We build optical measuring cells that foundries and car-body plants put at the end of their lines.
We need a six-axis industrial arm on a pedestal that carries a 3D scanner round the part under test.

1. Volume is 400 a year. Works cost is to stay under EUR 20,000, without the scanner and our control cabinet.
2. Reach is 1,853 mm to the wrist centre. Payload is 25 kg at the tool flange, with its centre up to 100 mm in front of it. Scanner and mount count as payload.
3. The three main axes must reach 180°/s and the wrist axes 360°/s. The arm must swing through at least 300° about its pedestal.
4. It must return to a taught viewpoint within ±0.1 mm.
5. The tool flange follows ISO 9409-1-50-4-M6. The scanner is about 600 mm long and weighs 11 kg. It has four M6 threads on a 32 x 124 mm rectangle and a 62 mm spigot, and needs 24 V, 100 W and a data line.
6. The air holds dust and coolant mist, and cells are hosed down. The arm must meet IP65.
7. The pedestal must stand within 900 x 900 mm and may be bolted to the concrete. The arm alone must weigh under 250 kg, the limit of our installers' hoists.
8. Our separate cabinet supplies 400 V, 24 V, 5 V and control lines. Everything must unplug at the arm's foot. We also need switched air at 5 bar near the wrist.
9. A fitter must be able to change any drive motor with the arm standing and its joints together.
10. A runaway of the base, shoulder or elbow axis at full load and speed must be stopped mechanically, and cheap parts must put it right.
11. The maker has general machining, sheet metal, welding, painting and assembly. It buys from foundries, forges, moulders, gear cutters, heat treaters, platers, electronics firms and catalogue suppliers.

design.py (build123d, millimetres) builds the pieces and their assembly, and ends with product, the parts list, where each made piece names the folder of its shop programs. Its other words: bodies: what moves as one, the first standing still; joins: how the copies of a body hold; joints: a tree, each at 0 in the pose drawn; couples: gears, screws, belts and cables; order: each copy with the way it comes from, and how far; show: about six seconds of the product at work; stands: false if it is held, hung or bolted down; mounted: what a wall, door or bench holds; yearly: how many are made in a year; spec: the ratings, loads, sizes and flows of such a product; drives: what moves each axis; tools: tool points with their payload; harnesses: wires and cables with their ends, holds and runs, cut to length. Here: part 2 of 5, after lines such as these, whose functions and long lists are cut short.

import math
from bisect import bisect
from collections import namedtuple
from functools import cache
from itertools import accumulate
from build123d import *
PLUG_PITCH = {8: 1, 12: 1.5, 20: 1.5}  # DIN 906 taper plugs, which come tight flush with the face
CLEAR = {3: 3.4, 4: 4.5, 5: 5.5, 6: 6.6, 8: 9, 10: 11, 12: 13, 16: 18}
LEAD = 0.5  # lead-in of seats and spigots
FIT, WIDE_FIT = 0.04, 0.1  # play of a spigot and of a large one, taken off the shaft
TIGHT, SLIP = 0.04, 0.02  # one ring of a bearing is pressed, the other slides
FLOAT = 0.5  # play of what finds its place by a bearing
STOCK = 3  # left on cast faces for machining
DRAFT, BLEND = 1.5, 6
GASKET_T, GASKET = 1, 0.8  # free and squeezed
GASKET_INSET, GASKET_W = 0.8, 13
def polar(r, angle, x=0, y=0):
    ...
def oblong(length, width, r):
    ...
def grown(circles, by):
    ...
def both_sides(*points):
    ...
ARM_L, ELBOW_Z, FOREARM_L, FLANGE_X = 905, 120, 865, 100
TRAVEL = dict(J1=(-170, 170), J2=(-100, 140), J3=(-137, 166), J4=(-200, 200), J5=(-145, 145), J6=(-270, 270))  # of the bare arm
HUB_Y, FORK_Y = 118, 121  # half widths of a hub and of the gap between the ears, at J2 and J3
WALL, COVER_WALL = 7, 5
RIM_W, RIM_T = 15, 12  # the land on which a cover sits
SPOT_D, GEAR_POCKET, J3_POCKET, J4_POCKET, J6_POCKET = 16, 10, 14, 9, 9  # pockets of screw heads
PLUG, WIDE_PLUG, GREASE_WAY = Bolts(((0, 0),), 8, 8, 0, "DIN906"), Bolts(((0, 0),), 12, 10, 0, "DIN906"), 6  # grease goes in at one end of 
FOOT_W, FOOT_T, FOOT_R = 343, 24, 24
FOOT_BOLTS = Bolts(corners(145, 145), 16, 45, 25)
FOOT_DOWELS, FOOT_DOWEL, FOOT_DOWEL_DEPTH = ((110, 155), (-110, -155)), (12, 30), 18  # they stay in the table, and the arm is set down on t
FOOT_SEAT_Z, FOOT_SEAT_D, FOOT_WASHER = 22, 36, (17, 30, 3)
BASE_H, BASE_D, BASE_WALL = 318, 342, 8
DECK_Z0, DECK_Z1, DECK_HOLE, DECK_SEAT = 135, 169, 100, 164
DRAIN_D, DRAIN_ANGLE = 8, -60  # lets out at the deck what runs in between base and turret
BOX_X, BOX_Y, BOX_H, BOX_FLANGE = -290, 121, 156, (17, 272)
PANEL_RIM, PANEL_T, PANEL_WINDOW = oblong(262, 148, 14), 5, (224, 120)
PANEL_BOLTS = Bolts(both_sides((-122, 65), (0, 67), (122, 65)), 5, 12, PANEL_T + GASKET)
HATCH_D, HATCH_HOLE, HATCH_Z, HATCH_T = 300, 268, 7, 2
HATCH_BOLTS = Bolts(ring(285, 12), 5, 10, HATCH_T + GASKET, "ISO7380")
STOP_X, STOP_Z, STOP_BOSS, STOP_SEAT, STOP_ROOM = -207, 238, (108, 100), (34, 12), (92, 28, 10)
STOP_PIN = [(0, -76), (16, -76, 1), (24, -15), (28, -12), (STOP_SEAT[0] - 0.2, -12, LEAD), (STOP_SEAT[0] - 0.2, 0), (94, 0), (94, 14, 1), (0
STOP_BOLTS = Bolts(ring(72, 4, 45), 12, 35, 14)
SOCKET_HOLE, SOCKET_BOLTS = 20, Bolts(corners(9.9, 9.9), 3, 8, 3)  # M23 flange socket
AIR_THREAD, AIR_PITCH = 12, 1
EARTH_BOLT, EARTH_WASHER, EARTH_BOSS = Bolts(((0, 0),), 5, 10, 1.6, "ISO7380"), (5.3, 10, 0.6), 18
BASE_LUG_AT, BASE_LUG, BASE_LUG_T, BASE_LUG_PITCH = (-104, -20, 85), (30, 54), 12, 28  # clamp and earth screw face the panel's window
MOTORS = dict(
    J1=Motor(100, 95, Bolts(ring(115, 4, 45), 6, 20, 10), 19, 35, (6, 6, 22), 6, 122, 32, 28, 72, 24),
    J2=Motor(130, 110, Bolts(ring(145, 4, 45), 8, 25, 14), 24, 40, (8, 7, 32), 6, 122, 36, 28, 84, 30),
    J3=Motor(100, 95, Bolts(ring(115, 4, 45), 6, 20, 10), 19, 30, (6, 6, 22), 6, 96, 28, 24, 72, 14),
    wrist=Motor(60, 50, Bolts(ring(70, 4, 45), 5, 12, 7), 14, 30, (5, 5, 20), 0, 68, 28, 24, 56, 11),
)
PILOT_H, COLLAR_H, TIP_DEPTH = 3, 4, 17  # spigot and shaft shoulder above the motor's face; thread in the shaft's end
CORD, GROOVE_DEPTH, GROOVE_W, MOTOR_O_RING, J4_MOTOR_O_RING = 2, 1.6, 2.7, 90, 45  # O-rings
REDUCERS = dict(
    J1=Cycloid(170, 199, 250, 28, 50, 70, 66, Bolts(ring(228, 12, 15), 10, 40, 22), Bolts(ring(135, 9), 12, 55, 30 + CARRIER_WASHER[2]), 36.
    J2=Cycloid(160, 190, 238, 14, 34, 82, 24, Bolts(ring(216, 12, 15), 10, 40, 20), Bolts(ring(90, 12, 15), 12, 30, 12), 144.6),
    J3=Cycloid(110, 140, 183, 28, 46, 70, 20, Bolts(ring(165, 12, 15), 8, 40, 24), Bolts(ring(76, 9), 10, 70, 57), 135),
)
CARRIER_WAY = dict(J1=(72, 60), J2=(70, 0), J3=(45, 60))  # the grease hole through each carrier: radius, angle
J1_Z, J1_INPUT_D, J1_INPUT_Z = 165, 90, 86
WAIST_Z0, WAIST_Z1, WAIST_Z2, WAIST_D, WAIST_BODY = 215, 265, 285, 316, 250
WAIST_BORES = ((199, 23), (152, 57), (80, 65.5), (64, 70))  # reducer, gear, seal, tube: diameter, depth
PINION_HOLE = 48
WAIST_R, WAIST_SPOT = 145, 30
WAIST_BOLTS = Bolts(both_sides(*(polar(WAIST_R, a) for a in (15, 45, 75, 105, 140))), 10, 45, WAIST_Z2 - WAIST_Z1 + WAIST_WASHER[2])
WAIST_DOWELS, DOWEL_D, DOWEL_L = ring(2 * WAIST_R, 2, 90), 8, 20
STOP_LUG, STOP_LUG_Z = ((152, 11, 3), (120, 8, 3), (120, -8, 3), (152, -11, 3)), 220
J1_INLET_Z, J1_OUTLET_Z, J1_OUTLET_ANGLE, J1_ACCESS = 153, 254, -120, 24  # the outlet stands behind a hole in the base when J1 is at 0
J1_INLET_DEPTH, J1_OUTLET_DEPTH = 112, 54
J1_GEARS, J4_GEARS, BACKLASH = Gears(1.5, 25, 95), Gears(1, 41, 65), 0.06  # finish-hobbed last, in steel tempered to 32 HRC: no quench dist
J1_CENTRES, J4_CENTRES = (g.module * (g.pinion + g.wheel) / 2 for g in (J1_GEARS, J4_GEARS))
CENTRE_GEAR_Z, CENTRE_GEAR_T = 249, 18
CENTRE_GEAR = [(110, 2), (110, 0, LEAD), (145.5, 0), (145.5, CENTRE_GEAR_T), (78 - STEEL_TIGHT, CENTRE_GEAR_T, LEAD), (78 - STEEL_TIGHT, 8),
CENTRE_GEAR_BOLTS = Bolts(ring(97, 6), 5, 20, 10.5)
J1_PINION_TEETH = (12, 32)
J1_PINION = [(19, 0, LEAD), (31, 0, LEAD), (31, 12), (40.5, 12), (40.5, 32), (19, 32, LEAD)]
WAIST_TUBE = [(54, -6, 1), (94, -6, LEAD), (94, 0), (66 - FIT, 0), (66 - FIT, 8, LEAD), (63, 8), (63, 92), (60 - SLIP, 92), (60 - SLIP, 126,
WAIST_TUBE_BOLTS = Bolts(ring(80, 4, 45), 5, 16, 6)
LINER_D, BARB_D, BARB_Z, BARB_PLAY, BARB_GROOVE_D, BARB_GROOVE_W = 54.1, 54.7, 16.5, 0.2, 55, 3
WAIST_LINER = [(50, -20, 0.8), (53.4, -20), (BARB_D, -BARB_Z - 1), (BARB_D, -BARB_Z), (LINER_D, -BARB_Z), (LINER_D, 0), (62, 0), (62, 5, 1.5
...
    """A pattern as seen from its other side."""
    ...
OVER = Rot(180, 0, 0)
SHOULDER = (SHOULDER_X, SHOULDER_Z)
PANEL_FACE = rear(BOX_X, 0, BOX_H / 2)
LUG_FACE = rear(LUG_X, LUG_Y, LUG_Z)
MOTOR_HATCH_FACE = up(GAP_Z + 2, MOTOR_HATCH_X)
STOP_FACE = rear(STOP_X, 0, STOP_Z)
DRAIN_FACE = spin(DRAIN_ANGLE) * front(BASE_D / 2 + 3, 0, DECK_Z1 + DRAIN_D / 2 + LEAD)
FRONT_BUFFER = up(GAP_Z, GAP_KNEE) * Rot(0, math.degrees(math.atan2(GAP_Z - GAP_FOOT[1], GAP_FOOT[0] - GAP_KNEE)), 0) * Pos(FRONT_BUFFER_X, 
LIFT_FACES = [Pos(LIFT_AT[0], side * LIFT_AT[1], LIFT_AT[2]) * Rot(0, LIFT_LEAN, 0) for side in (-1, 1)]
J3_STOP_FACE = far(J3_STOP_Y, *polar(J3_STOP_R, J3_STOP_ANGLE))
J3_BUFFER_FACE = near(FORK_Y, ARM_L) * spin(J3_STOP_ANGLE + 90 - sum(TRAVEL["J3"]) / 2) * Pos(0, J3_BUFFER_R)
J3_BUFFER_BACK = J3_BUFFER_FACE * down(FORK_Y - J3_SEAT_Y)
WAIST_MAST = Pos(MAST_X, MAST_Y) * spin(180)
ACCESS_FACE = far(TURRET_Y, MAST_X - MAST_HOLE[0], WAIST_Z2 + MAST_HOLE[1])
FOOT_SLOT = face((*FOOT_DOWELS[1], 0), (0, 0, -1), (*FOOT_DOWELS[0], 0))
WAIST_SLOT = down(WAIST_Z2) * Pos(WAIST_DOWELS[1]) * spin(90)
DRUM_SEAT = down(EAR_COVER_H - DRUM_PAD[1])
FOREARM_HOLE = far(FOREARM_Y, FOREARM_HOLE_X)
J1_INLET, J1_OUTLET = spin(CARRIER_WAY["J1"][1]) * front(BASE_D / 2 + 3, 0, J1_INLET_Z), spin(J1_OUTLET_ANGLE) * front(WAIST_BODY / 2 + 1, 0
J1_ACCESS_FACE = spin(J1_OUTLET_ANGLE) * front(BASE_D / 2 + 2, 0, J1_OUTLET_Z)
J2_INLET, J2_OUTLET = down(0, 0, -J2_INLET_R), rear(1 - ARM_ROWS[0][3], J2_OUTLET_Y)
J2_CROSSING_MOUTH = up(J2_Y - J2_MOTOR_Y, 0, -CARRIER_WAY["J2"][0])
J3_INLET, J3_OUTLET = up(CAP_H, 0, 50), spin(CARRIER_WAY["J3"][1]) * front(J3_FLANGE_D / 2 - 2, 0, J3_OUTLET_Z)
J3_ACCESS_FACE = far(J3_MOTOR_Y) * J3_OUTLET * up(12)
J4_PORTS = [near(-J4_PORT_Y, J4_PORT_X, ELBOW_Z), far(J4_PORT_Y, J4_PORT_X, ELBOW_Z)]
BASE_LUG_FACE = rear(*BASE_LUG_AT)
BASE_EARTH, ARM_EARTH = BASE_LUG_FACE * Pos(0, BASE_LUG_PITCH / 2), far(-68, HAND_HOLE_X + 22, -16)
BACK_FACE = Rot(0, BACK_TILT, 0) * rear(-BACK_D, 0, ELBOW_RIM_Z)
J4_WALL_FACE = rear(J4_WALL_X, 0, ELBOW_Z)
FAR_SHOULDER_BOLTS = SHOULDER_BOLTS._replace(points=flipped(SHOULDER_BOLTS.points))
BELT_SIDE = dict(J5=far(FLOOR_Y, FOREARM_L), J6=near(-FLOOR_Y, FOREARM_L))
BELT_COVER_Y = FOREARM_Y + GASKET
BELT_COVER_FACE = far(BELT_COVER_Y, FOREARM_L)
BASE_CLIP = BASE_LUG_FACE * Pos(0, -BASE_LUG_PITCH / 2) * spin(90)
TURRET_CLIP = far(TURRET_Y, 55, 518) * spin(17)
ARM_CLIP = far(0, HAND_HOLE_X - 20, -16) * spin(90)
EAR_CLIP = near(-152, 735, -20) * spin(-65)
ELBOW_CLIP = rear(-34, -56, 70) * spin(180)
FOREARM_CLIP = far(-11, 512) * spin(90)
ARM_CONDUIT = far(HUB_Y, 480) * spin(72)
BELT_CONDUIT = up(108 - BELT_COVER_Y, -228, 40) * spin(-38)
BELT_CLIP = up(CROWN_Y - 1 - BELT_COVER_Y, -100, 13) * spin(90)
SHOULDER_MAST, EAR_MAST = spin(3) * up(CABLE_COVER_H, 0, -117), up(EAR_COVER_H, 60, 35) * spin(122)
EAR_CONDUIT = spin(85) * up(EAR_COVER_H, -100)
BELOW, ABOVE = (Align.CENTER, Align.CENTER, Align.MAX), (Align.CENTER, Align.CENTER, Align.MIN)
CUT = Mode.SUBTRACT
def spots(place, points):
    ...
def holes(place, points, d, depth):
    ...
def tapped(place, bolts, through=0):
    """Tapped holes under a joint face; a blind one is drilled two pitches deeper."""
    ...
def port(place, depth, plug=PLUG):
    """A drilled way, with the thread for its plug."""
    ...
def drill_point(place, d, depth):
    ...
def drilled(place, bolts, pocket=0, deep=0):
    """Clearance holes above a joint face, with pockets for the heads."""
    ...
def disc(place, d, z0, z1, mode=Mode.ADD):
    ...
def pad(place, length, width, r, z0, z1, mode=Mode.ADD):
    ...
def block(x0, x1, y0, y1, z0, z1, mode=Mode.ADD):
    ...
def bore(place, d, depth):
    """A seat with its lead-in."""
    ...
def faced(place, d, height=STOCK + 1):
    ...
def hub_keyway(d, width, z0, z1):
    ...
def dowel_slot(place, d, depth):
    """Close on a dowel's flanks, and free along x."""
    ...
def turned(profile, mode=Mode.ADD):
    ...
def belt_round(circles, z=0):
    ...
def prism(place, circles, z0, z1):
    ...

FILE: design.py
def tapered(place, circles, z0, z1, draft=DRAFT):
    """The same with draft: it has the given outline at z1 and widens toward z0."""
    wide = grown(circles, abs(z1 - z0) * math.tan(math.radians(draft)))
    return place * Solid.make_loft([belt_round(wide, z0), belt_round(circles, z1)], ruled=True)


def dome(rim, top, height, wall=0, foot=-STOCK):
    """A cover's bulge, from its rim to its flat top; with a wall, the room under it."""
    wires = []
    for rise, shift in ((0, 0), (0.25, 0.06), (0.5, 0.17), (0.7, 0.32), (0.85, 0.51), (0.95, 0.75), (1, 1)):
        outline = tuple(tuple(a + (b - a) * shift for a, b in zip(c, d)) for c, d in zip(rim, top))
        low = foot - bool(wall)
        wires.append(belt_round(grown(outline, -wall * (1 - shift / 2)), low + (height - wall - low) * rise))
    return Solid.make_loft(wires)


def section(x, y0, y1, high, n):
    """The upper and lower edge of a link's section at x. n: 2 an ellipse, 6 nearly square. Both lean in from z = 0 by the draft."""
    y, half, lean = (y0 + y1) / 2, (y1 - y0) / 2, high * math.tan(math.radians(DRAFT))
    turns = [k * math.pi / 400 for k in range(401)]
    rise = [math.sin(t) ** (2 / n) if 0 < k < 400 else 0 for k, t in enumerate(turns)]
    fine = [Vector(x, y + (half - lean * r) * math.copysign(abs(math.cos(t)) ** (2 / n), math.cos(t)), high * r) for t, r in zip(turns, rise)]
    run = [0, *accumulate((b - a).length for a, b in zip(fine, fine[1:]))]
    marks = [(bisect(run, s := run[-1] * k / 14) - 1, s) for k in range(1, 14)]
    points = [fine[0], *(fine[i] + (fine[i + 1] - fine[i]) * ((s - run[i]) / (run[i + 1] - run[i])) for i, s in marks), fine[-1]]
    edges = []
    for side in (1, -1):
        ways = [Vector(0, -lean, way * side * high).normalized() * (run[-1] / 14) for way in (1, -1)]
        edges.append(Edge.make_spline([Vector(p.X, p.Y, side * p.Z) for p in points], ways, parameters=list(range(15)), scale=False))
    return edges


def even(rows, count):
    """Rows at even steps, on curves through the given ones that never overshoot them."""
    rates = [[(v - u) / (b[0] - a[0]) for u, v in zip(a, b)] for a, b in zip(rows, rows[1:])]
    slopes = [rates[0], *([2 * p * q / (p + q) if p * q > 0 else 0 for p, q in zip(a, b)] for a, b in zip(rates, rates[1:])), rates[-1]]
    for i in range(count):
        x = rows[0][0] + (rows[-1][0] - rows[0][0]) * i / (count - 1)
        k = min(bisect([r[0] for r in rows], x), len(rows) - 1) - 1
        h = rows[k + 1][0] - rows[k][0]
        t = (x - rows[k][0]) / h
        yield [(1 + 2 * t) * (1 - t) ** 2 * a + t * (1 - t) ** 2 * h * p + t * t * (3 - 2 * t) * b + t * t * (t - 1) * h * q
               for a, b, p, q in zip(rows[k], rows[k + 1], slopes[k], slopes[k + 1])]


def limb(rows, wall=0, barrels=(), count=22):
    """A smooth solid along x through rows; the ends named in barrels (0, -1) close in a half turn about y. With a wall, the room inside."""
    rows = list(even(rows, count))
    beside = [(rows[max(k - 1, 0)], rows[min(k + 1, count - 1)]) for k in range(count)]
    inset = [[wall * math.hypot(1, (b[i] - a[i]) / (b[0] - a[0])) for i in (1, 2, 3)] for a, b in beside]
    cuts = [section(x, y0 + a, y1 - b, high - c, n) for (x, y0, y1, high, n), (a, b, c) in zip(rows, inset)]
    faces = [f for f in Solid.make_loft([Wire(c) for c in cuts]).faces() if f.geom_type != GeomType.PLANE]
    for end in (0, -1):
        axis = Axis((rows[end][0], 0, 0), (0, 1 if end else -1, 0))
        faces += [Face.revolve(cuts[end][0], 180, axis) if end in barrels else Face(Wire(cuts[end]))]
    return Solid(Shell(faces)).fix()


def flank(module, teeth, radius, backlash):
    """Half a tooth's angle at a radius: 20 degree involute."""
    pressure = math.radians(20)
    roll = math.acos(min(module * teeth / 2 * math.cos(pressure) / radius, 1))
    return math.degrees((math.pi / 2 - backlash / module) / teeth + math.tan(pressure) - pressure - math.tan(roll) + roll)


def hobbed(module, teeth, z0, z1):
    """Cuts the gaps of a spur gear; one tooth stands on +x."""
    radii = [module * (teeth / 2 + h) for h in (-1.25, -0.8, -0.4, 0, 0.6, 1.2)]
    side = [polar(r, 180 / teeth - flank(module, teeth, r, BACKLASH)) for r in radii]
    with BuildSketch() as gap:
        with BuildLine():
            Spline(side)
            Line(side[-1], flipped(side)[0])
            Spline(flipped(side))
            Line(flipped(side)[-1], side[0])
        make_face()
    with BuildSketch(Plane.XY.offset(z0)) as gaps:
        with PolarLocations(0, teeth, 180 / teeth):
            add(gap.sketch)
    extrude(gaps.sketch, z1 - z0, dir=(0, 0, 1), mode=CUT)


# ---- The links. Each is a casting: its skin, less the rooms that cores leave, less what is machined
@cache
def base_skin():
    with BuildPart() as skin:
        with Locations(up(BASE_H)):
            Cone(BASE_D / 2 + BASE_H * math.tan(math.radians(1.1)), BASE_D / 2, BASE_H + STOCK, align=BELOW)
        add(tapered(Pos((BOX_X - STOCK) / 2, 0), oblong(STOCK - BOX_X, 2 * BOX_Y, 5), -STOCK, BOX_H, 1.1))
        fillet(skin.edges(Select.NEW), BLEND)
        add(tapered(Pos(), oblong(FOOT_W, FOOT_W, FOOT_R), -STOCK, FOOT_T))
        fillet(skin.edges(Select.NEW), BLEND - 2)
        add(tapered(Pos(BOX_X - STOCK + BOX_FLANGE[0] / 2 + 1, 0), oblong(*BOX_FLANGE, 2), -STOCK, BOX_H - 1, 1.1))
        add(tapered(Pos(STOP_X - STOCK + 30, 0), oblong(60, STOP_BOSS[0], 5), BOX_H - 4, STOP_Z + STOP_BOSS[1] / 2, 1.1))
    return skin.part


@cache
def base_room():
    inside = BASE_D - 2 * BASE_WALL
    with BuildPart() as room:
        turned([(0, -30), (HATCH_HOLE, -30), (HATCH_HOLE, FOOT_T), (inside + 10, FOOT_T, 6), (inside + 6, DECK_Z0 + 6, 8), (DECK_SEAT + 30, DECK_Z0 + 6),
                (DECK_SEAT - 4, DECK_Z0 - STOCK), (DECK_HOLE, DECK_Z0 - STOCK), (DECK_HOLE, DECK_Z1), (inside + 5, DECK_Z1, 8), (inside, BASE_H), (inside, BASE_H + 30), (0, BASE_H + 30)])
        pad(PANEL_FACE, *PANEL_WINDOW, 12, -20, 40)
        pad(PANEL_FACE * Pos(0, -1), 2 * (BOX_Y - WALL), BOX_H - 2 * WALL - 4, 12, BOX_X + BASE_D / 2 + 9, -14)
        pad(PANEL_FACE * Pos(0, 4), 2 * (BOX_Y - WALL), BOX_H - 2 * WALL - 26, 12, -200, -100)
        pad(STOP_FACE, *STOP_ROOM, -60, -STOP_SEAT[1])
        disc(STOP_FACE, STOP_SEAT[0] + 4, -60, -STOP_SEAT[1])
        pad(BASE_LUG_FACE * Pos(0, 20), BASE_LUG[0], BASE_LUG[1] + 40, 4, -BASE_LUG_T, STOCK, CUT)
    return room.part


@cache
def make_base():
    j1 = REDUCERS["J1"]
    with BuildPart() as base:
        add(base_skin())
        add(base_room(), mode=CUT)
        block(BOX_X, 200, -200, 200, 0, 400, Mode.INTERSECT)
        tapped(PANEL_FACE, PANEL_BOLTS)
        bore(up(DECK_Z1), j1.carrier, DECK_Z1 - J1_Z)
        faced(down(DECK_Z0), DECK_SEAT + 20)
        drilled(down(J1_Z), j1.carrier_bolts)
        holes(up(FOOT_T), FOOT_BOLTS.points, CLEAR[16], FOOT_T)
        holes(up(FOOT_T), FOOT_BOLTS.points, FOOT_SEAT_D, FOOT_T - FOOT_SEAT_Z)
        holes(up(FOOT_T), FOOT_DOWELS[:1], FOOT_DOWEL[0], FOOT_T)
        dowel_slot(FOOT_SLOT, FOOT_DOWEL[0], FOOT_T)
        block(STOP_X - 20, STOP_X, -100, 100, STOP_Z - STOP_BOSS[1] / 2, BASE_H, CUT)
        disc(STOP_FACE, STOP_SEAT[0], -STOP_SEAT[1] - 1, 0, CUT)
        tapped(STOP_FACE, STOP_BOLTS)
        port(J1_INLET, J1_INLET_DEPTH, WIDE_PLUG)
        holes(up(J1_Z), [polar(*CARRIER_WAY["J1"])], GREASE_WAY, J1_Z - J1_INLET_Z)
        disc(J1_ACCESS_FACE, J1_ACCESS, -2 * BASE_WALL, 0, CUT)
        disc(DRAIN_FACE, DRAIN_D, -3 * BASE_WALL, 0, CUT)
        faced(down(HATCH_Z), HATCH_D + 2, HATCH_Z)
        tapped(down(HATCH_Z), HATCH_BOLTS)
        pad(BASE_LUG_FACE * Pos(0, -2), BASE_LUG[0] + 4, BASE_LUG[1] + 4, 1, 0, STOCK + 1, CUT)
        tapped(BASE_CLIP, CLIP_BOLT, BASE_LUG_T)
        tapped(BASE_EARTH, EARTH_BOLT, BASE_LUG_T)
    return base.part


def turret_body(wall):
    levels = [(-y, more) for y, more in TURRET_CROWN[:0:-1]] + list(TURRET_CROWN)
    bowl = [(r - wall * k, z + wall * (1.25 - k)) for (r, z), k in zip(TURRET_BOWL, (0.2, 0.6, 0.9, 1))]
    with BuildPart() as body:
        add(near(0) * Solid.make_loft([belt_round(grown(TURRET_SIDE, more - wall), y) for y, more in levels], ruled=True))
        with BuildSketch(Plane.YZ):
            with BuildLine():
                Spline(bowl)
                Polyline(bowl[-1], (330, 700), (330, 900), (0, 900), (0, NECK_Z + wall), (NECK_D / 2 - 2, NECK_Z + wall), bowl[0])
            make_face()
        revolve(axis=Axis.Z, mode=Mode.INTERSECT)
    return body.part


def turret_lug(root):
    """It carries the conduit's stay."""
    return tapered(far(0, LUG_X - STOCK + 25, LUG_Z), oblong(50, LUG_H, 5), root, LUG_Y + LUG_W / 2)


def lift_lugs(root):
    middle = near(0, *LIFT_AT[::2]) * spin(-LIFT_LEAN)
    return [tapered(middle, LIFT_LUG, side * root, side * LIFT_LUG_Y) for side in (1, -1)]


@cache
def turret_skin():
    with BuildPart() as skin:
        add(turret_body(0))
        disc(Pos(), NECK_D, WAIST_Z2 - STOCK, NECK_Z + 6)
        add(turret_lug(FORK_Y - 10))
        add(lift_lugs(FORK_Y - 10))
    return skin.part


def turret_gap(wall=0, ear=0):
    """What the upper arm sweeps between the ears."""
    with BuildPart() as gap:
        with BuildSketch(Plane.XZ) as side:
            Polygon((-300, GAP_Z - wall), (GAP_KNEE - wall / 3, GAP_Z - wall), (GAP_FOOT[0], GAP_FOOT[1] - 1.3 * wall), (400, GAP_FOOT[1]), (400, 900), (-300, 900), align=None)
            fillet(side.vertices().sort_by_distance((GAP_KNEE, GAP_Z, 0))[0], 60 - wall)
        extrude(amount=FORK_Y + ear, both=True)
        if not wall:
            fillet([edge for edge in gap.edges().filter_by(Plane.XZ) if edge.center().Z < GAP_Z + GAP_R], GAP_R)
            add(prism(MOTOR_HATCH_FACE, MOTOR_HATCH_RIM, -WALL, STOCK), mode=CUT)
    return gap.part


@cache
def turret_room():
    web_edge = tuple((0, z, EAR_WEB_R) for z in (NECK_Z + WALL + EAR_WEB_R, GAP_Z - GAP_FLOOR - EAR_WEB_R))
    with BuildPart() as room:
        add(turret_body(WALL))
        block(-300, 300, RIM_T - TURRET_Y, TURRET_Y - RIM_T, 0, 900, Mode.INTERSECT)
        add(turret_gap(GAP_FLOOR, EAR_WALL), mode=CUT)
        for y in (-FORK_Y - EAR_WALL, FORK_Y):
            block(-200, EAR_WEB_X, y, y + EAR_WALL, NECK_Z, GAP_Z, CUT)
            add(prism(near(y, EAR_WEB_X), web_edge, -EAR_WALL, 0))
        holes(MOTOR_HATCH_FACE, MOTOR_HATCH_BOLTS.points, 14, 14)
        add(prism(MOTOR_HATCH_FACE, grown(oblong(*MOTOR_HATCH, 22), -GASKET_W), -20, 10))
        disc(Pos(), NECK_BORE, WAIST_Z2 - 40, NECK_Z + 20)
        pad(Pos(NECK_NOTCH[0] / 2, 0), -NECK_NOTCH[0], 2 * NECK_NOTCH[1], 20, WAIST_Z2 - 40, NECK_Z + 20)
        for side, bolts, rim in ((near(-TURRET_Y, *SHOULDER), SHOULDER_BOLTS, SHOULDER_RIM), (far(TURRET_Y, *SHOULDER), FAR_SHOULDER_BOLTS, flipped(SHOULDER_RIM))):
            add(prism(side, grown(rim, -RIM_W), -RIM_T - 1, 30))
            holes(side * up(STOCK), bolts.points, 18, 22)
        disc(near(-EAR_BOSS_Y, *SHOULDER), CUP_FLANGE + 2, -20, STOCK, CUT)
        disc(near(-EAR_BOSS_Y, *SHOULDER), 300, -20, -6, CUT)
        disc(near(-EAR_BOSS_Y, *SHOULDER), CUP_D - 2 * STOCK, -30, 10)
        disc(far(TRUNNION_Y, *SHOULDER), TRUNNION_FLANGE + 2, -12, STOCK, CUT)
        disc(far(TRUNNION_Y, *SHOULDER), TRUNNION_D - 2 * STOCK, -30, 10)
        disc(TURRET_CLIP, 22, -40, STOCK, CUT)
        pad(LUG_FACE, LUG_W, LUG_H + 2 * WALL, 3, -17, 10, CUT)
        holes(near(-TURRET_Y, *SHOULDER) * Pos(PLATE_AT), PLATE_BOLTS.points, 20, 20)
        pad(FRONT_BUFFER, BUFFER_RIB[0], 2 * TURRET_Y, 4, -BUFFER_RIB[1], 0, CUT)
        block(-200, SILL_X, -FORK_Y, FORK_Y, GAP_Z - SILL_H, GAP_Z, CUT)
        disc(Pos(-J1_CENTRES, 0), SILL_RELIEF, GAP_Z - SILL_H, GAP_Z - WALL)
        for y in (-REAR_RIB_Y, REAR_RIB_Y):
            block(-200, SILL_X, y - REAR_RIB_T / 2, y + REAR_RIB_T / 2, NECK_Z, GAP_Z, CUT)
        for lug in LIFT_FACES:
            pad(lug, 24, 34, 4, -25, 0, CUT)
    return room.part

@cache
def make_turret():
    with BuildPart() as turret:
        add(turret_skin())
        add(turret_gap(), mode=CUT)
        add(turret_room(), mode=CUT)
        block(-300, 300, -TURRET_Y, TURRET_Y, WAIST_Z2, 900, Mode.INTERSECT)
        tapped(down(WAIST_Z2), WAIST_BOLTS)
        holes(down(WAIST_Z2), WAIST_DOWELS[:1], DOWEL_D, DOWEL_L / 2 + 1)
        dowel_slot(WAIST_SLOT, DOWEL_D, DOWEL_L / 2 + 1)
        add(prism(MOTOR_HATCH_FACE, grown(MOTOR_HATCH_RIM, 2), 0, STOCK + 1), mode=CUT)
        tapped(MOTOR_HATCH_FACE, MOTOR_HATCH_BOLTS)
        for seat, flange, d, bolts, thick in ((near(-EAR_BOSS_Y, *SHOULDER), CUP_FLANGE, CUP_D, CUP_BOLTS, EAR_BOSS_Y - FORK_Y),
                                              (far(TRUNNION_Y, *SHOULDER), TRUNNION_FLANGE, TRUNNION_D, TRUNNION_BOLTS, TRUNNION_Y - FORK_Y)):
            faced(seat, flange + 6)
            bore(seat, d, thick)
            tapped(seat, bolts, thick)
        tapped(near(-TURRET_Y, *SHOULDER), SHOULDER_BOLTS)
        tapped(far(TURRET_Y, *SHOULDER), FAR_SHOULDER_BOLTS)
        tapped(near(-TURRET_Y, *SHOULDER) * Pos(PLATE_AT), PLATE_BOLTS)
        tapped(TURRET_CLIP, CLIP_BOLT)
        pad(LUG_FACE, 100, LUG_H + STOCK, 1, 0, 20, CUT)
        tapped(LUG_FACE, LUG_BOLTS)
        tapped(FRONT_BUFFER, BUFFER_BOLTS)
        tapped(ACCESS_FACE, ACCESS_PLUG, RIM_T)
        for lug in LIFT_FACES:
            tapped(lug * up(1), LIFT_BOLT)
    return turret.part


@cache
def arm_skin():
    with BuildPart() as skin:
        add(limb(ARM_ROWS, barrels=(0, -1)))
        add(tapered(far(HAND_HOLE_Y, HAND_HOLE_X), HAND_HOLE_RIM, -45, STOCK, 12))
        fillet(skin.edges(Select.NEW), BLEND / 2)
        with Locations(ARM_CONDUIT * up(STOCK)):
            Cone(22, 13, 30, align=BELOW)
        fillet(skin.edges(Select.NEW), BLEND)
    return skin.part


def arm_gap(wall=0):
    """What the elbow sweeps between the ears."""
    with BuildPart() as gap:
        with BuildSketch(Plane.XY.shift_origin((ARM_L, 0, 0))):
            with BuildLine():
                crotch = ThreePointArc((CROTCH[0] + wall / 2, -FORK_Y - wall), (CROTCH[1] + wall, 0), (CROTCH[0] + wall / 2, FORK_Y + wall))
                Polyline(crotch @ 1, (0, FORK_Y + wall), (0, -FORK_Y - wall), crotch @ 0)
            make_face()
        revolve(axis=Axis((ARM_L, 0, 0), (0, 1, 0)))
    return gap.part


def arm_relief(wall=0):
    with BuildPart() as relief:
        for turn in (TRAVEL["J3"][0] - RELIEF_TURN, TRAVEL["J3"][1] + RELIEF_TURN):
            disc(Pos(ARM_L, 0) * Rot(0, turn, 0) * front(0, 0, ELBOW_Z), 2 * (RELIEF_R + wall), *RELIEF_SPAN)
    return relief.part


@cache
def arm_chamber():
    j2 = REDUCERS["J2"]
    with BuildPart() as chamber:
        disc(far(0), CHAMBER_D, -HUB_Y - 60, J2_Y + j2.z1 - STOCK)
        disc(far(0), j2.body - 2 * STOCK, -20, CHAMBER_Y)
    return chamber.part


def arm_rib():
    with BuildPart() as rib:
        pad(front(ARM_RIB_X), 300, 300, 1, -ARM_RIB_T / 2, ARM_RIB_T / 2)
        pad(front(ARM_RIB_X, ARM_RIB_WINDOW_Y), *ARM_RIB_WINDOW, -ARM_RIB_T, ARM_RIB_T, CUT)
    return rib.part


# In each ear: the seat, the flange that lies on it, the bore, the bolts
EAR_SEATS = ((near(-TRUNNION_Y, ARM_L), ELBOW_TRUNNION_FLANGE, ELBOW_TRUNNION_D, ELBOW_TRUNNION_BOLTS), (far(J3_SEAT_Y, ARM_L), REDUCERS["J3"].flange, REDUCERS["J3"].body, REDUCERS["J3"].case_bolts))


@cache
def arm_room():
    j2 = REDUCERS["J2"]
    hand_hole = far(HAND_HOLE_Y, HAND_HOLE_X)
    with BuildPart() as room:
        add(limb(ARM_ROWS, WALL, (0, -1)))
        with BuildSketch():
            plan = ((-200, HUB_Y - WALL), (400, HUB_Y - WALL), (400, EAR_Y - RIM_T), (1100, EAR_Y - RIM_T))
            Polygon(*plan, *flipped(plan), align=None)
        extrude(amount=200, both=True, mode=Mode.INTERSECT)
        add(arm_gap(WALL + 1), mode=CUT)
        add(arm_relief(WALL + 1), mode=CUT)
        disc(far(0), CHAMBER_D + 22, -HUB_Y, J2_Y + j2.z1 + 30, CUT)
        disc(far(0), j2.body + 2 * WALL, 0, CHAMBER_Y + WALL, CUT)
        disc(J2_OUTLET, J2_OUTLET_RIB, -40, 0, CUT)
        add(arm_rib(), mode=CUT)
        disc(far(0), HUB_BEARING[1] + 20, HUB_BOSS_Y, HUB_Y, CUT)
        disc(far(0), HUB_SHOULDER, HUB_BOSS_Y - 5, HUB_Y + 60)
        pad(hand_hole, HAND_HOLE[0] + 4, HAND_HOLE[1] + 4, 16, -26, 0, CUT)
        add(prism(hand_hole, HAND_HOLE_WAY, -45, 40))
        disc(ARM_CLIP, 22, -110, STOCK, CUT)
        disc(ARM_EARTH, EARTH_BOSS, -40, STOCK, CUT)
        for side in (near(-EAR_Y, ARM_L), far(EAR_Y, ARM_L)):
            add(prism(side, grown(EAR_RIM, -RIM_W), -RIM_T - 1, 50))
            holes(side * up(STOCK), EAR_BOLTS.points, 15, 20)
        for seat, flange, d, _ in EAR_SEATS:
            disc(seat, flange + 2, -20, STOCK, CUT)
            disc(seat, d - 2 * STOCK, -30, 10)
        disc(EAR_CLIP, 22, -36, STOCK, CUT)
        pad(J3_BUFFER_BACK * Pos(0, 12), *J3_BUFFER_PAD, -20, STOCK, CUT)
    return room.part


def arm_sides(stock=0):
    """What lies between the milled faces of hub, hand hole, conduit boss and ears."""
    hub, ear, hole = HUB_Y + stock, EAR_Y + stock, HAND_HOLE_Y + stock
    with BuildPart() as between:
        with BuildSketch():
            Polygon((-200, -hub), (400, -hub), (400, -ear), (1100, -ear), (1100, ear), (505, ear), (505, hub), (400, hub), (400, hole), (220, hole), (220, hub), (-200, hub), align=None)
        extrude(amount=200, both=True)
    return between.part


@cache
def make_upper_arm():
    j2 = REDUCERS["J2"]
    seat = near(J2_Y + j2.z1)
    with BuildPart() as arm:
        add(arm_skin())
        add(arm_sides(), mode=Mode.INTERSECT)
        for room in (arm_gap(), arm_relief(), arm_room(), arm_chamber()):
            add(room, mode=CUT)
        faced(seat, j2.flange + 3)
        bore(seat, j2.body, j2.length - j2.z1 + 1)
        tapped(seat, j2.case_bolts)
        bore(far(HUB_Y), HUB_BEARING[1] - TIGHT, HUB_SEAT)
        port(J2_OUTLET, J2_OUTLET_DEPTH)
        tapped(far(HAND_HOLE_Y, HAND_HOLE_X), HAND_HOLE_BOLTS)
        for ear, flange, d, bolts in EAR_SEATS:
            faced(ear, flange + 4)
            bore(ear, d, thick := abs(ear.position.Y) - FORK_Y)
            tapped(ear, bolts, thick)
        for side in (near(-EAR_Y, ARM_L), far(EAR_Y, ARM_L)):
            tapped(side, EAR_BOLTS)
        holes(J3_BUFFER_BACK * up(STOCK), J3_BUFFER_BOLTS.points, J3_BUFFER_SPOT, STOCK)
        drilled(J3_BUFFER_FACE * OVER, J3_BUFFER_BOLTS)
        for boss in (ARM_CLIP, EAR_CLIP, ARM_EARTH):
            faced(boss, CLIP_SEAT)
        tapped(ARM_EARTH, EARTH_BOLT)
        for clip in (ARM_CLIP, EAR_CLIP, ARM_CONDUIT):
            tapped(clip, CLIP_BOLT)
    return arm.part


def elbow_body(wall):
    with BuildPart() as body:
        if wall:
            disc(far(0), 2 * (BARREL_R - wall), wall - HUB_Y, HUB_Y - wall)
        else:
            with Locations(far(0) * spin(-90), near(0) * spin(90)):
                Cone(BARREL_R + 1.5, BARREL_R - 1.5, HUB_Y + STOCK, align=ABOVE)
        add(near(0) * limb(ELBOW_ROWS, wall, count=12))
        if not wall:
            fillet(body.edges(Select.NEW), BLEND)
    return body.part


@cache
def elbow_skin():
    with BuildPart() as skin:
        add(elbow_body(0))
        with Locations(J3_STOP_FACE * up(STOCK)):
            Cone(J3_STOP_BOSS / 2 + 2, J3_STOP_BOSS / 2, 40, align=BELOW)
    return skin.part


@cache
def elbow_room():
    axis = front(0, 0, ELBOW_Z)
    with BuildPart() as room:
        add(elbow_body(WALL))
        block(J4_WALL_X + 1.5, J4_WALL_X + J4_WALL, -120, 120, -50, 250, CUT)  # wall of the J4 gear chamber
        add(prism(J4_WALL_FACE, J4_LAND, -2, STOCK), mode=CUT)
        add(prism(J4_WALL_FACE, J4_OPENING, -J4_WALL - 1, STOCK + 1))
        disc(J3_STOP_FACE, J3_STOP_BOSS, -J3_STOP_DEPTH, 0, CUT)
        disc(J3_STOP_FACE, J3_STOP_BOSS - 8, -J3_STOP_DEPTH - 5, 0, CUT)
        disc(J3_STOP_FACE, J3_STOP_BOLT.m + 10, -J3_STOP_DEPTH - 21, 0, CUT)
        for mouth in J4_PORTS:
            disc(mouth, J4_PORT_BOSS, 2 - J4_PORT_DEPTH, 0, CUT)
        block(J4_X - 18, 220, -120, 120, -50, 250, CUT)
        disc(axis, ROLL_UNIT_BODY - 2 * STOCK, J4_X - 25, NOSE_X + 50)
        disc(BACK_FACE, 500, -RIM_T, 100, CUT)
        add(prism(BACK_FACE, grown(ELBOW_RIM, -RIM_W), -RIM_T - 8, 100))
        holes(BACK_FACE * up(STOCK), ELBOW_BOLTS.points, 15, 20)
        disc(far(0), 2 * BARREL_R - 6, J3_MOTOR_Y - 22, HUB_Y, CUT)
        disc(far(0), J3_PASSAGE, 0, HUB_Y + 30)
        disc(near(0), 2 * BARREL_R - 6, HUB_BOSS_Y - 3, HUB_Y, CUT)
        disc(near(0), ELBOW_SHOULDER, 0, HUB_Y + 30)
        add(prism(ELBOW_CLIP, ((0, 0, 9), (-34, -30, 9)), -16, 0), mode=CUT)
    return room.part


@cache
def make_elbow_housing():
    seat = front(J4_X, 0, ELBOW_Z)
    with BuildPart() as elbow:
        add(elbow_skin())
        block(-200, NOSE_X, -HUB_Y, HUB_Y, -200, 300, Mode.INTERSECT)
        faced(BACK_FACE, 500, 100)
        add(elbow_room(), mode=CUT)
        tapped(BACK_FACE, ELBOW_BOLTS)
        bore(far(HUB_Y), J3_FLANGE_D, HUB_Y - J3_MOTOR_Y)
        tapped(far(J3_MOTOR_Y), J3_FLANGE_BOLTS)
        bore(near(-HUB_Y), *ELBOW_SEAL[1:])
        bore(near(ELBOW_SEAL[2] - HUB_Y), ELBOW_BEARING[1] - TIGHT, ELBOW_BEARING[2])
        faced(seat, ROLL_UNIT_OD + 3, NOSE_X - J4_X)
        bore(seat, ROLL_UNIT_BODY, 20)
        tapped(seat, J4_CASE_BOLTS)
        add(prism(J4_WALL_FACE, grown(J4_LAND, LEAD), 0, STOCK + 1), mode=CUT)
        tapped(J4_WALL_FACE, J4_PLATE_BOLTS, J4_WALL)
        holes(J4_WALL_FACE, J4_DOWELS, TOOL_DOWEL_D, J4_WALL)
        tapped(ELBOW_CLIP, CLIP_BOLT, 16)
        for mouth in J4_PORTS:
            port(mouth, J4_PORT_DEPTH)
        disc(J3_ACCESS_FACE, J3_ACCESS, -2 * WALL, 0, CUT)
        faced(J3_STOP_FACE, J3_STOP_BOSS + 4)
        disc(J3_STOP_FACE, J3_STOP_D, -J3_STOP_DEPTH, 0, CUT)
        tapped(J3_STOP_FACE * up(-J3_STOP_DEPTH), J3_STOP_BOLT)
    return elbow.part


@cache
def forearm_body():
    """The forearm with its covers: beam, step and crown in one skin."""
    lengths = limb(FOREARM_ROWS), limb((FOREARM_ROWS[-1], CROWN_ROWS[0]), count=2), limb(CROWN_ROWS, barrels=(-1,), count=2)
    skin = [f for length in lengths for f in length.faces() if f.geom_type != GeomType.PLANE]
    return Solid(Shell([lengths[0].faces().sort_by(Axis.X)[0], *skin])).fix()


@cache
def forearm_skin():
    with BuildPart() as skin:
        add(forearm_body())
        add(tapered(FOREARM_HOLE, HAND_HOLE_RIM, -30, STOCK, 12))
        fillet(skin.edges(Select.NEW), BLEND / 2)
    return skin.part


def forearm_sides(stock=0):
    """What lies between the milled faces of root, hand hole and rebates."""
    root, step, side, past_hole = FOREARM_X - stock, REBATE_X + stock / 3, FOREARM_Y + stock, FOREARM_HOLE_X + HAND_HOLE[0] / 2 + 2 * STOCK
    with BuildPart() as between:
        with BuildSketch():
            Polygon((root, -150), (step, -150), (step, -side), (1000, -side), (1000, side), (step, side), (step, 150), (past_hole, 150), (past_hole, side), (root, side), align=None)
        extrude(amount=100, both=True)
    return between.part


def yoke_gap(wall=0):
    return prism(Pos(YOKE_X + 150, 0), grown(oblong(300, 2 * YOKE_Y, 6), wall), -120, 120)


@cache
def forearm_room():
    with BuildPart() as room:
        add(limb((*FOREARM_ROWS[:-1], CROWN_ROWS[-1]), WALL - 1))
        block(RING_X - 5, YOKE_X - YOKE_WALL, -CROWN_Y, CROWN_Y, -100, 100, Mode.INTERSECT)
        disc(front(0), RING_BOSS, FOREARM_X, RING_X + STOCK, CUT)
        disc(front(0), END_CAP[0] - 2 * STOCK, YOKE_X - 20, YOKE_X + 10)
        disc(front(0), ROLL_SEAT - 2 * STOCK, FOREARM_X - 50, FOREARM_X + 30)
        for axis, side in BELT_SIDE.items():
            pad(side * Pos(BULKHEAD_X + BELT_FLOOR_L / 2 - FOREARM_L, 0), BELT_FLOOR_L, 200, 5, -10, 60, CUT)  # floor of the belt's pocket
            add(prism(side, grown(BELT_POCKET, -2), STOCK, 60))
            for x, y, length, height in SIDE_WINDOWS[axis]:
                pad(side * Pos(x, y), length, height, 10, -15, 10)
        pad(FOREARM_HOLE, *HAND_HOLE, 14, -16, 0, CUT)
        add(prism(FOREARM_HOLE, HAND_HOLE_WAY, -25, 20))
        disc(FOREARM_CLIP, 18, -17, STOCK, CUT)
        pad(FOREARM_CLIP, 8, 16, 3, -55, -10, CUT)
    return room.part


@cache
def make_forearm():
    with BuildPart() as forearm:
        add(forearm_skin())
        add(forearm_sides(), mode=Mode.INTERSECT)
        add(yoke_gap(), mode=CUT)
        add(forearm_room(), mode=CUT)
        bore(rear(FOREARM_X), ROLL_HUB_D, ROLL_HUB_X - FOREARM_X)
        disc(front(0), ROLL_SEAT, ROLL_HUB_X, RING_X, CUT)
        faced(front(RING_X), RING_SEAT)
        holes(front(RING_X) * spin(J4_CLOCK), J4_OUT_BOLTS.points, CLEAR[J4_OUT_BOLTS.m], RING_X - ROLL_HUB_X)
        holes(front(RING_X) * spin(J4_CLOCK), ROLL_DOWELS, ROLL_DOWEL[0], RING_X - ROLL_HUB_X)
        tapped(FOREARM_HOLE, HAND_HOLE_BOLTS)
        bore(front(YOKE_X), END_CAP[0], YOKE_WALL)
        holes(front(YOKE_X), AIR_PORTS, AIR_THREAD, YOKE_WALL)
        for axis, side in BELT_SIDE.items():
            add(prism(side, BELT_POCKET, 0, 60), mode=CUT)
            tapped(side * up(FOREARM_Y - FLOOR_Y), BELT_BOLTS)
            tapped(side * Pos(-BELT_CENTRES[axis], 0), MOTOR_PLATE_BOLTS)
        bore(BELT_SIDE["J5"], WRIST_UNIT["body"], FLOOR_Y - YOKE_Y)
        tapped(BELT_SIDE["J5"], WRIST_CASE_BOLTS, FLOOR_Y - YOKE_Y)
        drilled(BELT_SIDE["J5"] * up(-10, *VALVE_AT), VALVE_BOLTS)
        bore(BELT_SIDE["J6"], WRIST_BEARING[1] + SLIP, WRIST_BEARING[2] + FLOAT)
        disc(BELT_SIDE["J6"], WRIST_BEARING[1] - 6, YOKE_Y - FLOOR_Y, 0, CUT)
        faced(FOREARM_CLIP, CLIP_SEAT)
        tapped(FOREARM_CLIP, CLIP_BOLT)
    return forearm.part


@cache
def wrist_skin():
    with BuildPart() as skin:
        disc(far(0), 2 * WRIST_R, -WRIST_Y - STOCK, WRIST_Y + STOCK)
        with Locations(front(0)):
            Cone(WRIST_R - 2, WRIST_NOSE / 2, J6_X - WRIST_UNIT["z1"] + STOCK, align=ABOVE)
        fillet(skin.edges(Select.NEW), BLEND / 2)
    return skin.part


@cache
def make_wrist_housing():
    nose = front(J6_X - WRIST_UNIT["z1"])
    with BuildPart() as housing:
        add(wrist_skin())
        block(-100, nose.position.X, -WRIST_Y, WRIST_Y, -100, 100, Mode.INTERSECT)
        bore(far(WRIST_Y), WRIST_UNIT["out_d"], WRIST_Y - J5_Y)
        bore(near(-WRIST_Y), WRIST_BORE, WRIST_Y + J5_Y - J5_OUT_BOLTS.grip)
        drilled(near(J5_Y), J5_OUT_BOLTS)
        tapped(near(-WRIST_Y), WRIST_TRUNNION_BOLTS)
        bore(nose, WRIST_UNIT["body"], NOSE_BORES[0])
        disc(nose, WRIST_BORE - 2, -NOSE_BORES[1], 0, CUT)
        tapped(nose, WRIST_CASE_BOLTS)
        port(rear(-WRIST_R), WRIST_R - WRIST_BORE / 2 + 1, WRIST_PLUGS)
    return housing.part


# ---- Covers; the rim lies on z = 0
def cover_room(rim, top, height, bolts):
    with BuildPart() as room:
        add(dome(rim, top, height, COVER_WALL))
        with spots(up(-STOCK - 2), bolts.points):
            Cone(11.5, 11.5 + height / 25, height + 5, align=ABOVE, mode=CUT)
    return room.part


def places(place, points):
    return [tuple((place * Pos(p)).position) for p in points]


def clip_bosses(points):
    for x, y, z in points:
        with Locations((x, y, z - COVER_BOSS)):
            Cone(8, 11, COVER_BOSS - COVER_WALL + 1, align=ABOVE, mode=CUT)


@cache
def cover_casting(rim, top, height, bolts, *bosses):
    """Its skin, and the room under it."""
    with BuildPart() as room:
        add(cover_room(rim, top, height, bolts))
        clip_bosses(bosses)
    return dome(rim, top, height), room.part


@cache
def belt_cover_casting(clips=False):
    with BuildPart() as skin:
        add(BELT_COVER_FACE.inverse() * forearm_body())
        add(tapered(Pos(), grown(BELT_EDGE, -0.8), -STOCK, 30), mode=Mode.INTERSECT)
    with BuildPart() as room:
        for outline, y in BELT_ROOMS:
            add(tapered(Pos(), outline, -STOCK - 1, y - BELT_COVER_Y, 35))
        if clips:
            clip_bosses([BELT_BOSS])
            with Locations(BELT_CONDUIT * up(-15)):
                Cone(8, 11, 15, align=ABOVE, mode=CUT)
    return skin.part, room.part


def machined_cover(casting, bolts, spot=SPOT_D):
    with BuildPart() as cover:
        add(casting[0])
        add(casting[1], mode=CUT)
        split(bisect_by=Plane.XY)
        drilled(up(-GASKET), bolts, spot, 100)
    return cover.part


MOTOR_COVER = SHOULDER_RIM, MOTOR_COVER_TOP, MOTOR_COVER_H, SHOULDER_BOLTS
CABLE_COVER = flipped(SHOULDER_RIM), flipped(CABLE_COVER_TOP), CABLE_COVER_H, FAR_SHOULDER_BOLTS, *places(SHOULDER_MAST, MAST_BOLTS.points)
EAR_COVER = EAR_RIM, EAR_COVER_TOP, EAR_COVER_H, EAR_BOLTS
GEAR_COVER = *EAR_COVER, *places(EAR_MAST, MAST_BOLTS.points), tuple(EAR_CONDUIT.position)
BELT_BOSS = tuple(BELT_CLIP.position)
BELT_SEATS = [(clip, clip * Pos(shift, 0), d) for clip, (d, shift) in ((BELT_CONDUIT, CONDUIT_SEAT), (BELT_CLIP, LEAD_SEAT))]
ELBOW_CAP = ELBOW_RIM, grown(ELBOW_RIM, -14), ELBOW_CAP_H, ELBOW_BOLTS
OUTLET_FACE = up(CABLE_COVER_H - 0.5, OUTLET_AT[0], -OUTLET_AT[1])
OUTLET_MOUTH = near(-30, 0, 22)
BLANK_FACE = up(EAR_COVER_H, *tuple(J3_INLET.position)[:2])


@cache
def make_motor_cover():
    return machined_cover(cover_casting(*MOTOR_COVER), SHOULDER_BOLTS)


@cache
def make_cable_cover():
    with BuildPart() as cover:
        add(machined_cover(cover_casting(*CABLE_COVER), FAR_SHOULDER_BOLTS))
        faced(OUTLET_FACE, OUTLET_SEAT)
        disc(OUTLET_FACE, SOCKET_HOLE, -COVER_WALL, 0, CUT)
        tapped(OUTLET_FACE, SOCKET_BOLTS, COVER_WALL)
        tapped(SHOULDER_MAST, MAST_BOLTS, COVER_BOSS)
    return cover.part


@cache
def ear_cover_casting():
    skin, hollow = cover_casting(*EAR_COVER)
    d, depth = DRUM_PAD
    with BuildPart() as room:
        add(hollow)
        with Locations(DRUM_SEAT * up(STOCK)):
            Cone(d / 2 + 2, d / 2, depth, align=BELOW, mode=CUT)
    return skin, room.part


@cache
def make_ear_cover():
    with BuildPart() as cover:
        add(machined_cover(ear_cover_casting(), EAR_BOLTS))
        faced(DRUM_SEAT, DRUM_PAD[0] + 4)
        tapped(DRUM_SEAT, DRUM_BOLTS)
    return cover.part

@cache
def make_cable_drum():
    return flanged(CABLE_DRUM, DRUM_BOLTS, DRUM_BOLTS.grip)


@cache
def make_gear_cover():
    with BuildPart() as cover:
        add(machined_cover(cover_casting(*GEAR_COVER), EAR_BOLTS))
        tapped(EAR_MAST, MAST_BOLTS, COVER_BOSS)
        tapped(EAR_CONDUIT, CLIP_BOLT, COVER_BOSS)
        disc(BLANK_FACE, BLANK_HOLE, -COVER_WALL, 0, CUT)
    return cover.part


@cache
def make_elbow_cap():
    return machined_cover(cover_casting(*ELBOW_CAP), ELBOW_BOLTS)


@cache
def make_j6_belt_cover():
    return machined_cover(belt_cover_casting(), BELT_BOLTS, BELT_SPOT)


@cache
def make_j5_belt_cover():
    with BuildPart() as cover:
        add(machined_cover(belt_cover_casting(clips=True), BELT_BOLTS, BELT_SPOT))
        for clip, seat, d in BELT_SEATS:
            faced(seat, d)
            tapped(clip, CLIP_BOLT, COVER_BOSS)
    return cover.part


# ---- Scanner, a bought unit
SCANNER = TOOL * front(FLANGE_X + ADAPTER_H) * spin(90)
SCANNER_SEAT = spin(-90) * OVER
CAMERAS = [up(CAMERA_Z, LENS_X, side * LENS_Y) * spin(-side * TOE_IN) * Pos(-CAMERA_L, 0) for side in (1, -1)]
GUARDS = [CAMERAS[0] * side for side in (up(HOOP_Z, GUARD_X), down(-HOOP_Z, GUARD_X))]


def scanner_section(x, z0, z1, half, r, lean, less=0):
    return Pos(x, 0, (z0 + z1) / 2) * Rot(0, lean, 0) * front(0), grown(oblong(2 * half, z1 - z0, r), -less)


def bar(path, d):
    with BuildSketch(Plane(path @ 0, z_dir=path % 0)) as round_section:
        Circle(d / 2)
    sweep(round_section.sketch, path)


@cache
def make_scanner_housing():
    with BuildLine(Plane.XZ) as hoop:
        Line((HOOP_L, HOOP_Z), (HOOP_X, HOOP_Z))
        ThreePointArc((HOOP_X, HOOP_Z), (HOOP_X - HOOP_Z, 0), (HOOP_X, -HOOP_Z))
        Line((HOOP_X, -HOOP_Z), (HOOP_L, -HOOP_Z))
    with BuildPart() as housing:
        add(Solid.make_loft([place * belt_round(outline) for place, outline in (scanner_section(*row) for row in SCANNER_ROWS)], ruled=True))
        seam, groove_floor = scanner_section(*SCANNER_ROWS[SCANNER_SEAM_ROW], SCANNER_SEAM)
        disc(seam, 400, 0, SCANNER_SEAM, CUT)
        add(prism(seam, groove_floor, 0, SCANNER_SEAM))
        for points, d in SCANNER_RIBS:
            for rib in (points, flipped(points)):
                bar(Edge.make_three_point_arc(*rib), d)
        for camera, inward in zip(CAMERAS, (near(-CAMERA_W / 2, CAMERA_ARM_X), far(CAMERA_W / 2, CAMERA_ARM_X))):
            pad(camera * inward, *CAMERA_ARM, 0, 96)
            pad(camera * inward * Pos((COLLAR_X - CAMERA_ARM_X) / 2, 0), COLLAR_X - CAMERA_ARM_X + COLLAR_T, 24, 4, 0, 4)
            pad(camera * front(COLLAR_X), COLLAR_W, 2 * HOOP_Z + 4, COLLAR_W / 2 - 1, 0, COLLAR_T)
            disc(camera * front(COLLAR_X), COLLAR_BORE, 0, COLLAR_T, CUT)
            bar(camera * hoop.wire(), HOOP_D)
        pad(Pos(), ADAPTER_L, ADAPTER_W, 30, 0, 14)
        disc(Pos(), STEM_BORE - FIT, -4, 0)
        tapped(SCANNER_SEAT, SCANNER_BOLTS, 12)
        holes(SCANNER_SEAT, both_sides(SCANNER_DOWEL), TOOL_DOWEL_D, DOWEL_L / 2 + 1)
        pad(front(0, 0, PROJECTOR_Z), *BEZEL_WINDOW, PROJECTOR_X, SCANNER_ROWS[-1][0], CUT)
        for k, length in enumerate(VENT_LENGTHS):
            at = VENT_AT[0] + k * VENT_PITCH, VENT_AT[1] - k * VENT_RISE
            for side in (near(-VENT_FLOOR, *at), far(VENT_FLOOR, *at)):
                pad(side, VENT_W, length, 2, 0, 20, CUT)
        pad(front(*SCANNER_SOCKET) * Pos(0, 4), *SOCKET_POD[:2], 12, -SOCKET_POD[2] - 6, -6)
        disc(front(*SCANNER_SOCKET), 26, -8, 0)
    return housing.part


@cache
def make_scanner_bezel():
    with BuildPart() as bezel:
        pad(Pos(), *BEZEL[:3], 0, BEZEL[3])
        pad(Pos(), *BEZEL_WINDOW, 0, BEZEL[3], CUT)
        fillet(bezel.edges().group_by(Axis.Z)[-1], 4)
    return bezel.part


@cache
def make_projector():
    with BuildPart() as projector:
        pad(Pos(), 76, 68, 20, 0, 190)
        turned([(0, 190), (56, 190), (56, 240), (68, 250), (68, 292, 1), (58, 292), (56, 284), (0, 289)])
    return projector.part


@cache
def make_camera():
    with BuildPart() as camera:
        pad(Pos(), CAMERA_W, CAMERA_W, 12, 0, CAMERA_BODY)
        for side in (spin(turn) * front(CAMERA_W / 2) for turn in range(0, 360, 90)):
            for x in CAMERA_FINS:
                pad(side * Pos(x, 48), *CAMERA_FIN, 2, -3, 0, CUT)
        disc(front(0, 0, CAMERA_KNOB[1]), CAMERA_KNOB[0], 0, CAMERA_W / 2 + 8)
        turned(LENS)
    return camera.part


@cache
def make_camera_guard():
    with BuildPart() as guard:
        for x, half, height in GUARD_ROWS:
            with BuildSketch(Plane.YZ.offset(x)):
                with BuildLine():
                    crown = Spline((half, 0), (0, height + HOOP_D / 2), (-half, 0), tangents=((0, 1), (0, -1)))
                    Line(crown @ 1, crown @ 0)
                make_face()
        loft()
        block(GUARD_CREASE_X, GUARD_CREASE_X + GUARD_CREASE, -50, 50, 12, 50, CUT)
        disc(front(0), HOOP_D, GUARD_ROWS[0][0], HOOP_L - GUARD_X, CUT)
        pad(front(COLLAR_X - GUARD_X), 30, 6, 1, -0.5, COLLAR_T + 0.5, CUT)
    return guard.part


@cache
def make_camera_plug():
    (width, height, length), (d, reach) = CAMERA_PLUG, PLUG_LEAD
    with BuildPart() as plug:
        pad(Pos(), width, height, 6, 0, length)
        fillet(plug.edges().group_by(Axis.Z)[-1], 4)
        disc(near(0, 0, length - 10), d, 0, reach)
    return plug.part


# ---- Turned and milled pieces of the drives
def stop_lug():
    return tapered(up(-WAIST_Z0), STOP_LUG, WAIST_Z1, STOP_LUG_Z)


@cache
def make_waist_plate():
    top, motor = up(WAIST_Z2 - WAIST_Z0), MOTORS["J1"]
    with BuildPart() as plate:
        Cone(WAIST_BODY / 2, WAIST_BODY / 2 + 2, WAIST_Z1 - WAIST_Z0, align=ABOVE)
        with Locations(top):
            Cone(WAIST_D / 2 - 0.5, WAIST_D / 2, WAIST_Z2 - WAIST_Z1 + STOCK, align=BELOW)
        add(stop_lug())
        bore(down(0), *WAIST_BORES[0])
        for d, depth in WAIST_BORES[1:]:
            disc(Pos(), d, 0, depth, CUT)
        tapped(down(0), REDUCERS["J1"].case_bolts)
        holes(up(WAIST_Z1 - WAIST_Z0), WAIST_BOLTS.points, WAIST_SPOT, STOCK + 1)
        drilled(top * OVER, WAIST_BOLTS)
        holes(top, WAIST_DOWELS, DOWEL_D, DOWEL_L / 2)
        bore(top * Pos(-J1_CENTRES, 0), motor.pilot, PILOT_H + GROOVE_DEPTH)
        disc(top * Pos(-J1_CENTRES, 0), PINION_HOLE, WAIST_Z0 + WAIST_BORES[0][1] - WAIST_Z2, 0, CUT)
        tapped(top * Pos(-J1_CENTRES, 0), motor.bolts)
        port(J1_OUTLET, J1_OUTLET_DEPTH)
        tapped(top * WAIST_MAST, MAST_BOLTS, WAIST_Z2 - WAIST_Z0 - WAIST_BORES[1][1])
    return plate.part


@cache
def make_centre_gear():
    with BuildPart() as gear:
        turned(CENTRE_GEAR)
        drilled(up(2), CENTRE_GEAR_BOLTS, GEAR_POCKET, 6)
        hobbed(J1_GEARS.module, J1_GEARS.wheel, 0, CENTRE_GEAR_T)
    return gear.part


@cache
def make_j1_pinion():
    with BuildPart() as pinion:
        turned(J1_PINION)
        hub_keyway(MOTORS["J1"].shaft, MOTORS["J1"].key[0], 0, J1_PINION_TEETH[1])
        hobbed(J1_GEARS.module, J1_GEARS.pinion, *J1_PINION_TEETH)
    return pinion.part


@cache
def make_j4_gear():
    with BuildPart() as gear:
        turned(J4_GEAR)
        drilled(Pos(), J4_GEAR_BOLTS)
        hobbed(J4_GEARS.module, J4_GEARS.wheel, *J4_GEAR_TEETH)
    return gear.part


@cache
def make_j4_pinion():
    with BuildPart() as pinion:
        turned(J4_PINION)
        hub_keyway(MOTORS["wrist"].shaft, MOTORS["wrist"].key[0], 0, J4_PINION_TEETH[1])
        disc(front(0, 0, SET_SCREW_Z), SET_SCREW.m, 0, 20, CUT)
        hobbed(J4_GEARS.module, J4_GEARS.pinion, *J4_PINION_TEETH)
    return pinion.part


def flanged(profile, bolts=None, z=0):
    """A turned piece with one ring of clearance holes under height z."""
    with BuildPart() as piece:
        turned(profile)
        if bolts:
            drilled(down(z), bolts)
    return piece.part


@cache
def make_waist_tube():
    with BuildPart() as tube:
        add(flanged(WAIST_TUBE, WAIST_TUBE_BOLTS))
        for z in BARB_GROOVES:
            disc(up(z), BARB_GROOVE_D, 0, BARB_GROOVE_W, CUT)
    return tube.part


@cache
def make_roll_tube():
    return flanged(ROLL_TUBE)


@cache
def make_trunnion():
    return flanged(TRUNNION, TRUNNION_BOLTS)


@cache
def make_elbow_trunnion():
    return flanged(ELBOW_TRUNNION, ELBOW_TRUNNION_BOLTS)


@cache
def make_waist_liner():
    return flanged(WAIST_LINER)


@cache
def make_roll_liner():
    return flanged(ROLL_LINER)


@cache
def make_stop_pin():
    return flanged(STOP_PIN, STOP_BOLTS, STOP_BOLTS.grip)


@cache
def make_wrist_trunnion():
    return flanged(WRIST_TRUNNION, WRIST_TRUNNION_BOLTS, WRIST_Y + WRIST_TRUNNION_BOLTS.grip)


@cache
def make_stop_sleeve():
    return flanged(STOP_SLEEVE)


@cache
def make_j2_buffer():
    with BuildPart() as buffer:
        disc(far(0, 0, BUFFER_D / 2), BUFFER_D, -BUFFER_L / 2, BUFFER_L / 2)
        disc(far(0, 0, BUFFER_D / 2), BUFFER_D - 2 * BUFFER_WALL, -BUFFER_L / 2, BUFFER_L / 2, CUT)
        drilled(Pos(), BUFFER_BOLTS, BUFFER_POCKET, BUFFER_D)
    return buffer.part


@cache
def make_j3_buffer():
    with BuildPart() as buffer:
        plate(tuple((*at, J3_EYE_D / 2 + J3_EYE_WALL) for at in J3_EYES), J3_BUFFER_T)
        holes(up(J3_BUFFER_T), J3_EYES, J3_EYE_D, J3_BUFFER_T)
        tapped(up(J3_BUFFER_T), J3_BUFFER_BOLTS, J3_BUFFER_T)
    return buffer.part


@cache
def make_roll_housing():
    with BuildPart() as housing:
        turned(ROLL_HOUSING)
        drilled(Pos(), J4_CASE_BOLTS, J4_POCKET, 10)
        tapped(up(ROLL_BEARING_Z), ROLL_OUTER_BOLTS, ROLL_BEARING_Z - ROLL_HOUSING_Z)
    return housing.part


@cache
def make_roll_hub():
    with BuildPart() as hub:
        turned(ROLL_HUB)
        drilled(Pos(), J4_OUT_BOLTS)
        drilled(up(ROLL_HUB_TAIL), ROLL_INNER_BOLTS, J4_POCKET, 10)
        holes(up(ROLL_HUB_L), ROLL_DOWELS, ROLL_DOWEL[0], ROLL_DOWEL_DEPTH)
    return hub.part


@cache
def make_bearing_spacer():
    return flanged(BEARING_SPACER)


@cache
def make_motor_cup():
    with BuildPart() as cup:
        turned(MOTOR_CUP)
        drilled(down(-EAR_BOSS_Y - J2_MOTOR_Y), CUP_BOLTS)
        drilled(down(J2_Y - J2_MOTOR_Y), REDUCERS["J2"].carrier_bolts)
        tapped(down(0), MOTORS["J2"].bolts)
        port(J2_INLET, J2_INLET_DEPTH)
        holes(J2_CROSSING_MOUTH, PLUG.points, *J2_CROSSING)
        drill_point(J2_INLET, PLUG.m - PLUG_PITCH[PLUG.m], J2_INLET_DEPTH)
        drill_point(J2_CROSSING_MOUTH, *J2_CROSSING)
    return cup.part


@cache
def make_j3_flange():
    with BuildPart() as flange:
        turned(J3_FLANGE)
        drilled(Pos(), J3_FLANGE_BOLTS, J3_POCKET, 10)
        tapped(down(0), MOTORS["J3"].bolts)
        tapped(up(J3_Y - J3_MOTOR_Y), REDUCERS["J3"].carrier_bolts)
        port(J3_OUTLET, J3_OUTLET_DEPTH)
        holes(up(J3_Y - J3_MOTOR_Y), [polar(*CARRIER_WAY["J3"])], GREASE_WAY, J3_Y - J3_MOTOR_Y - J3_OUTLET_Z)
    return flange.part
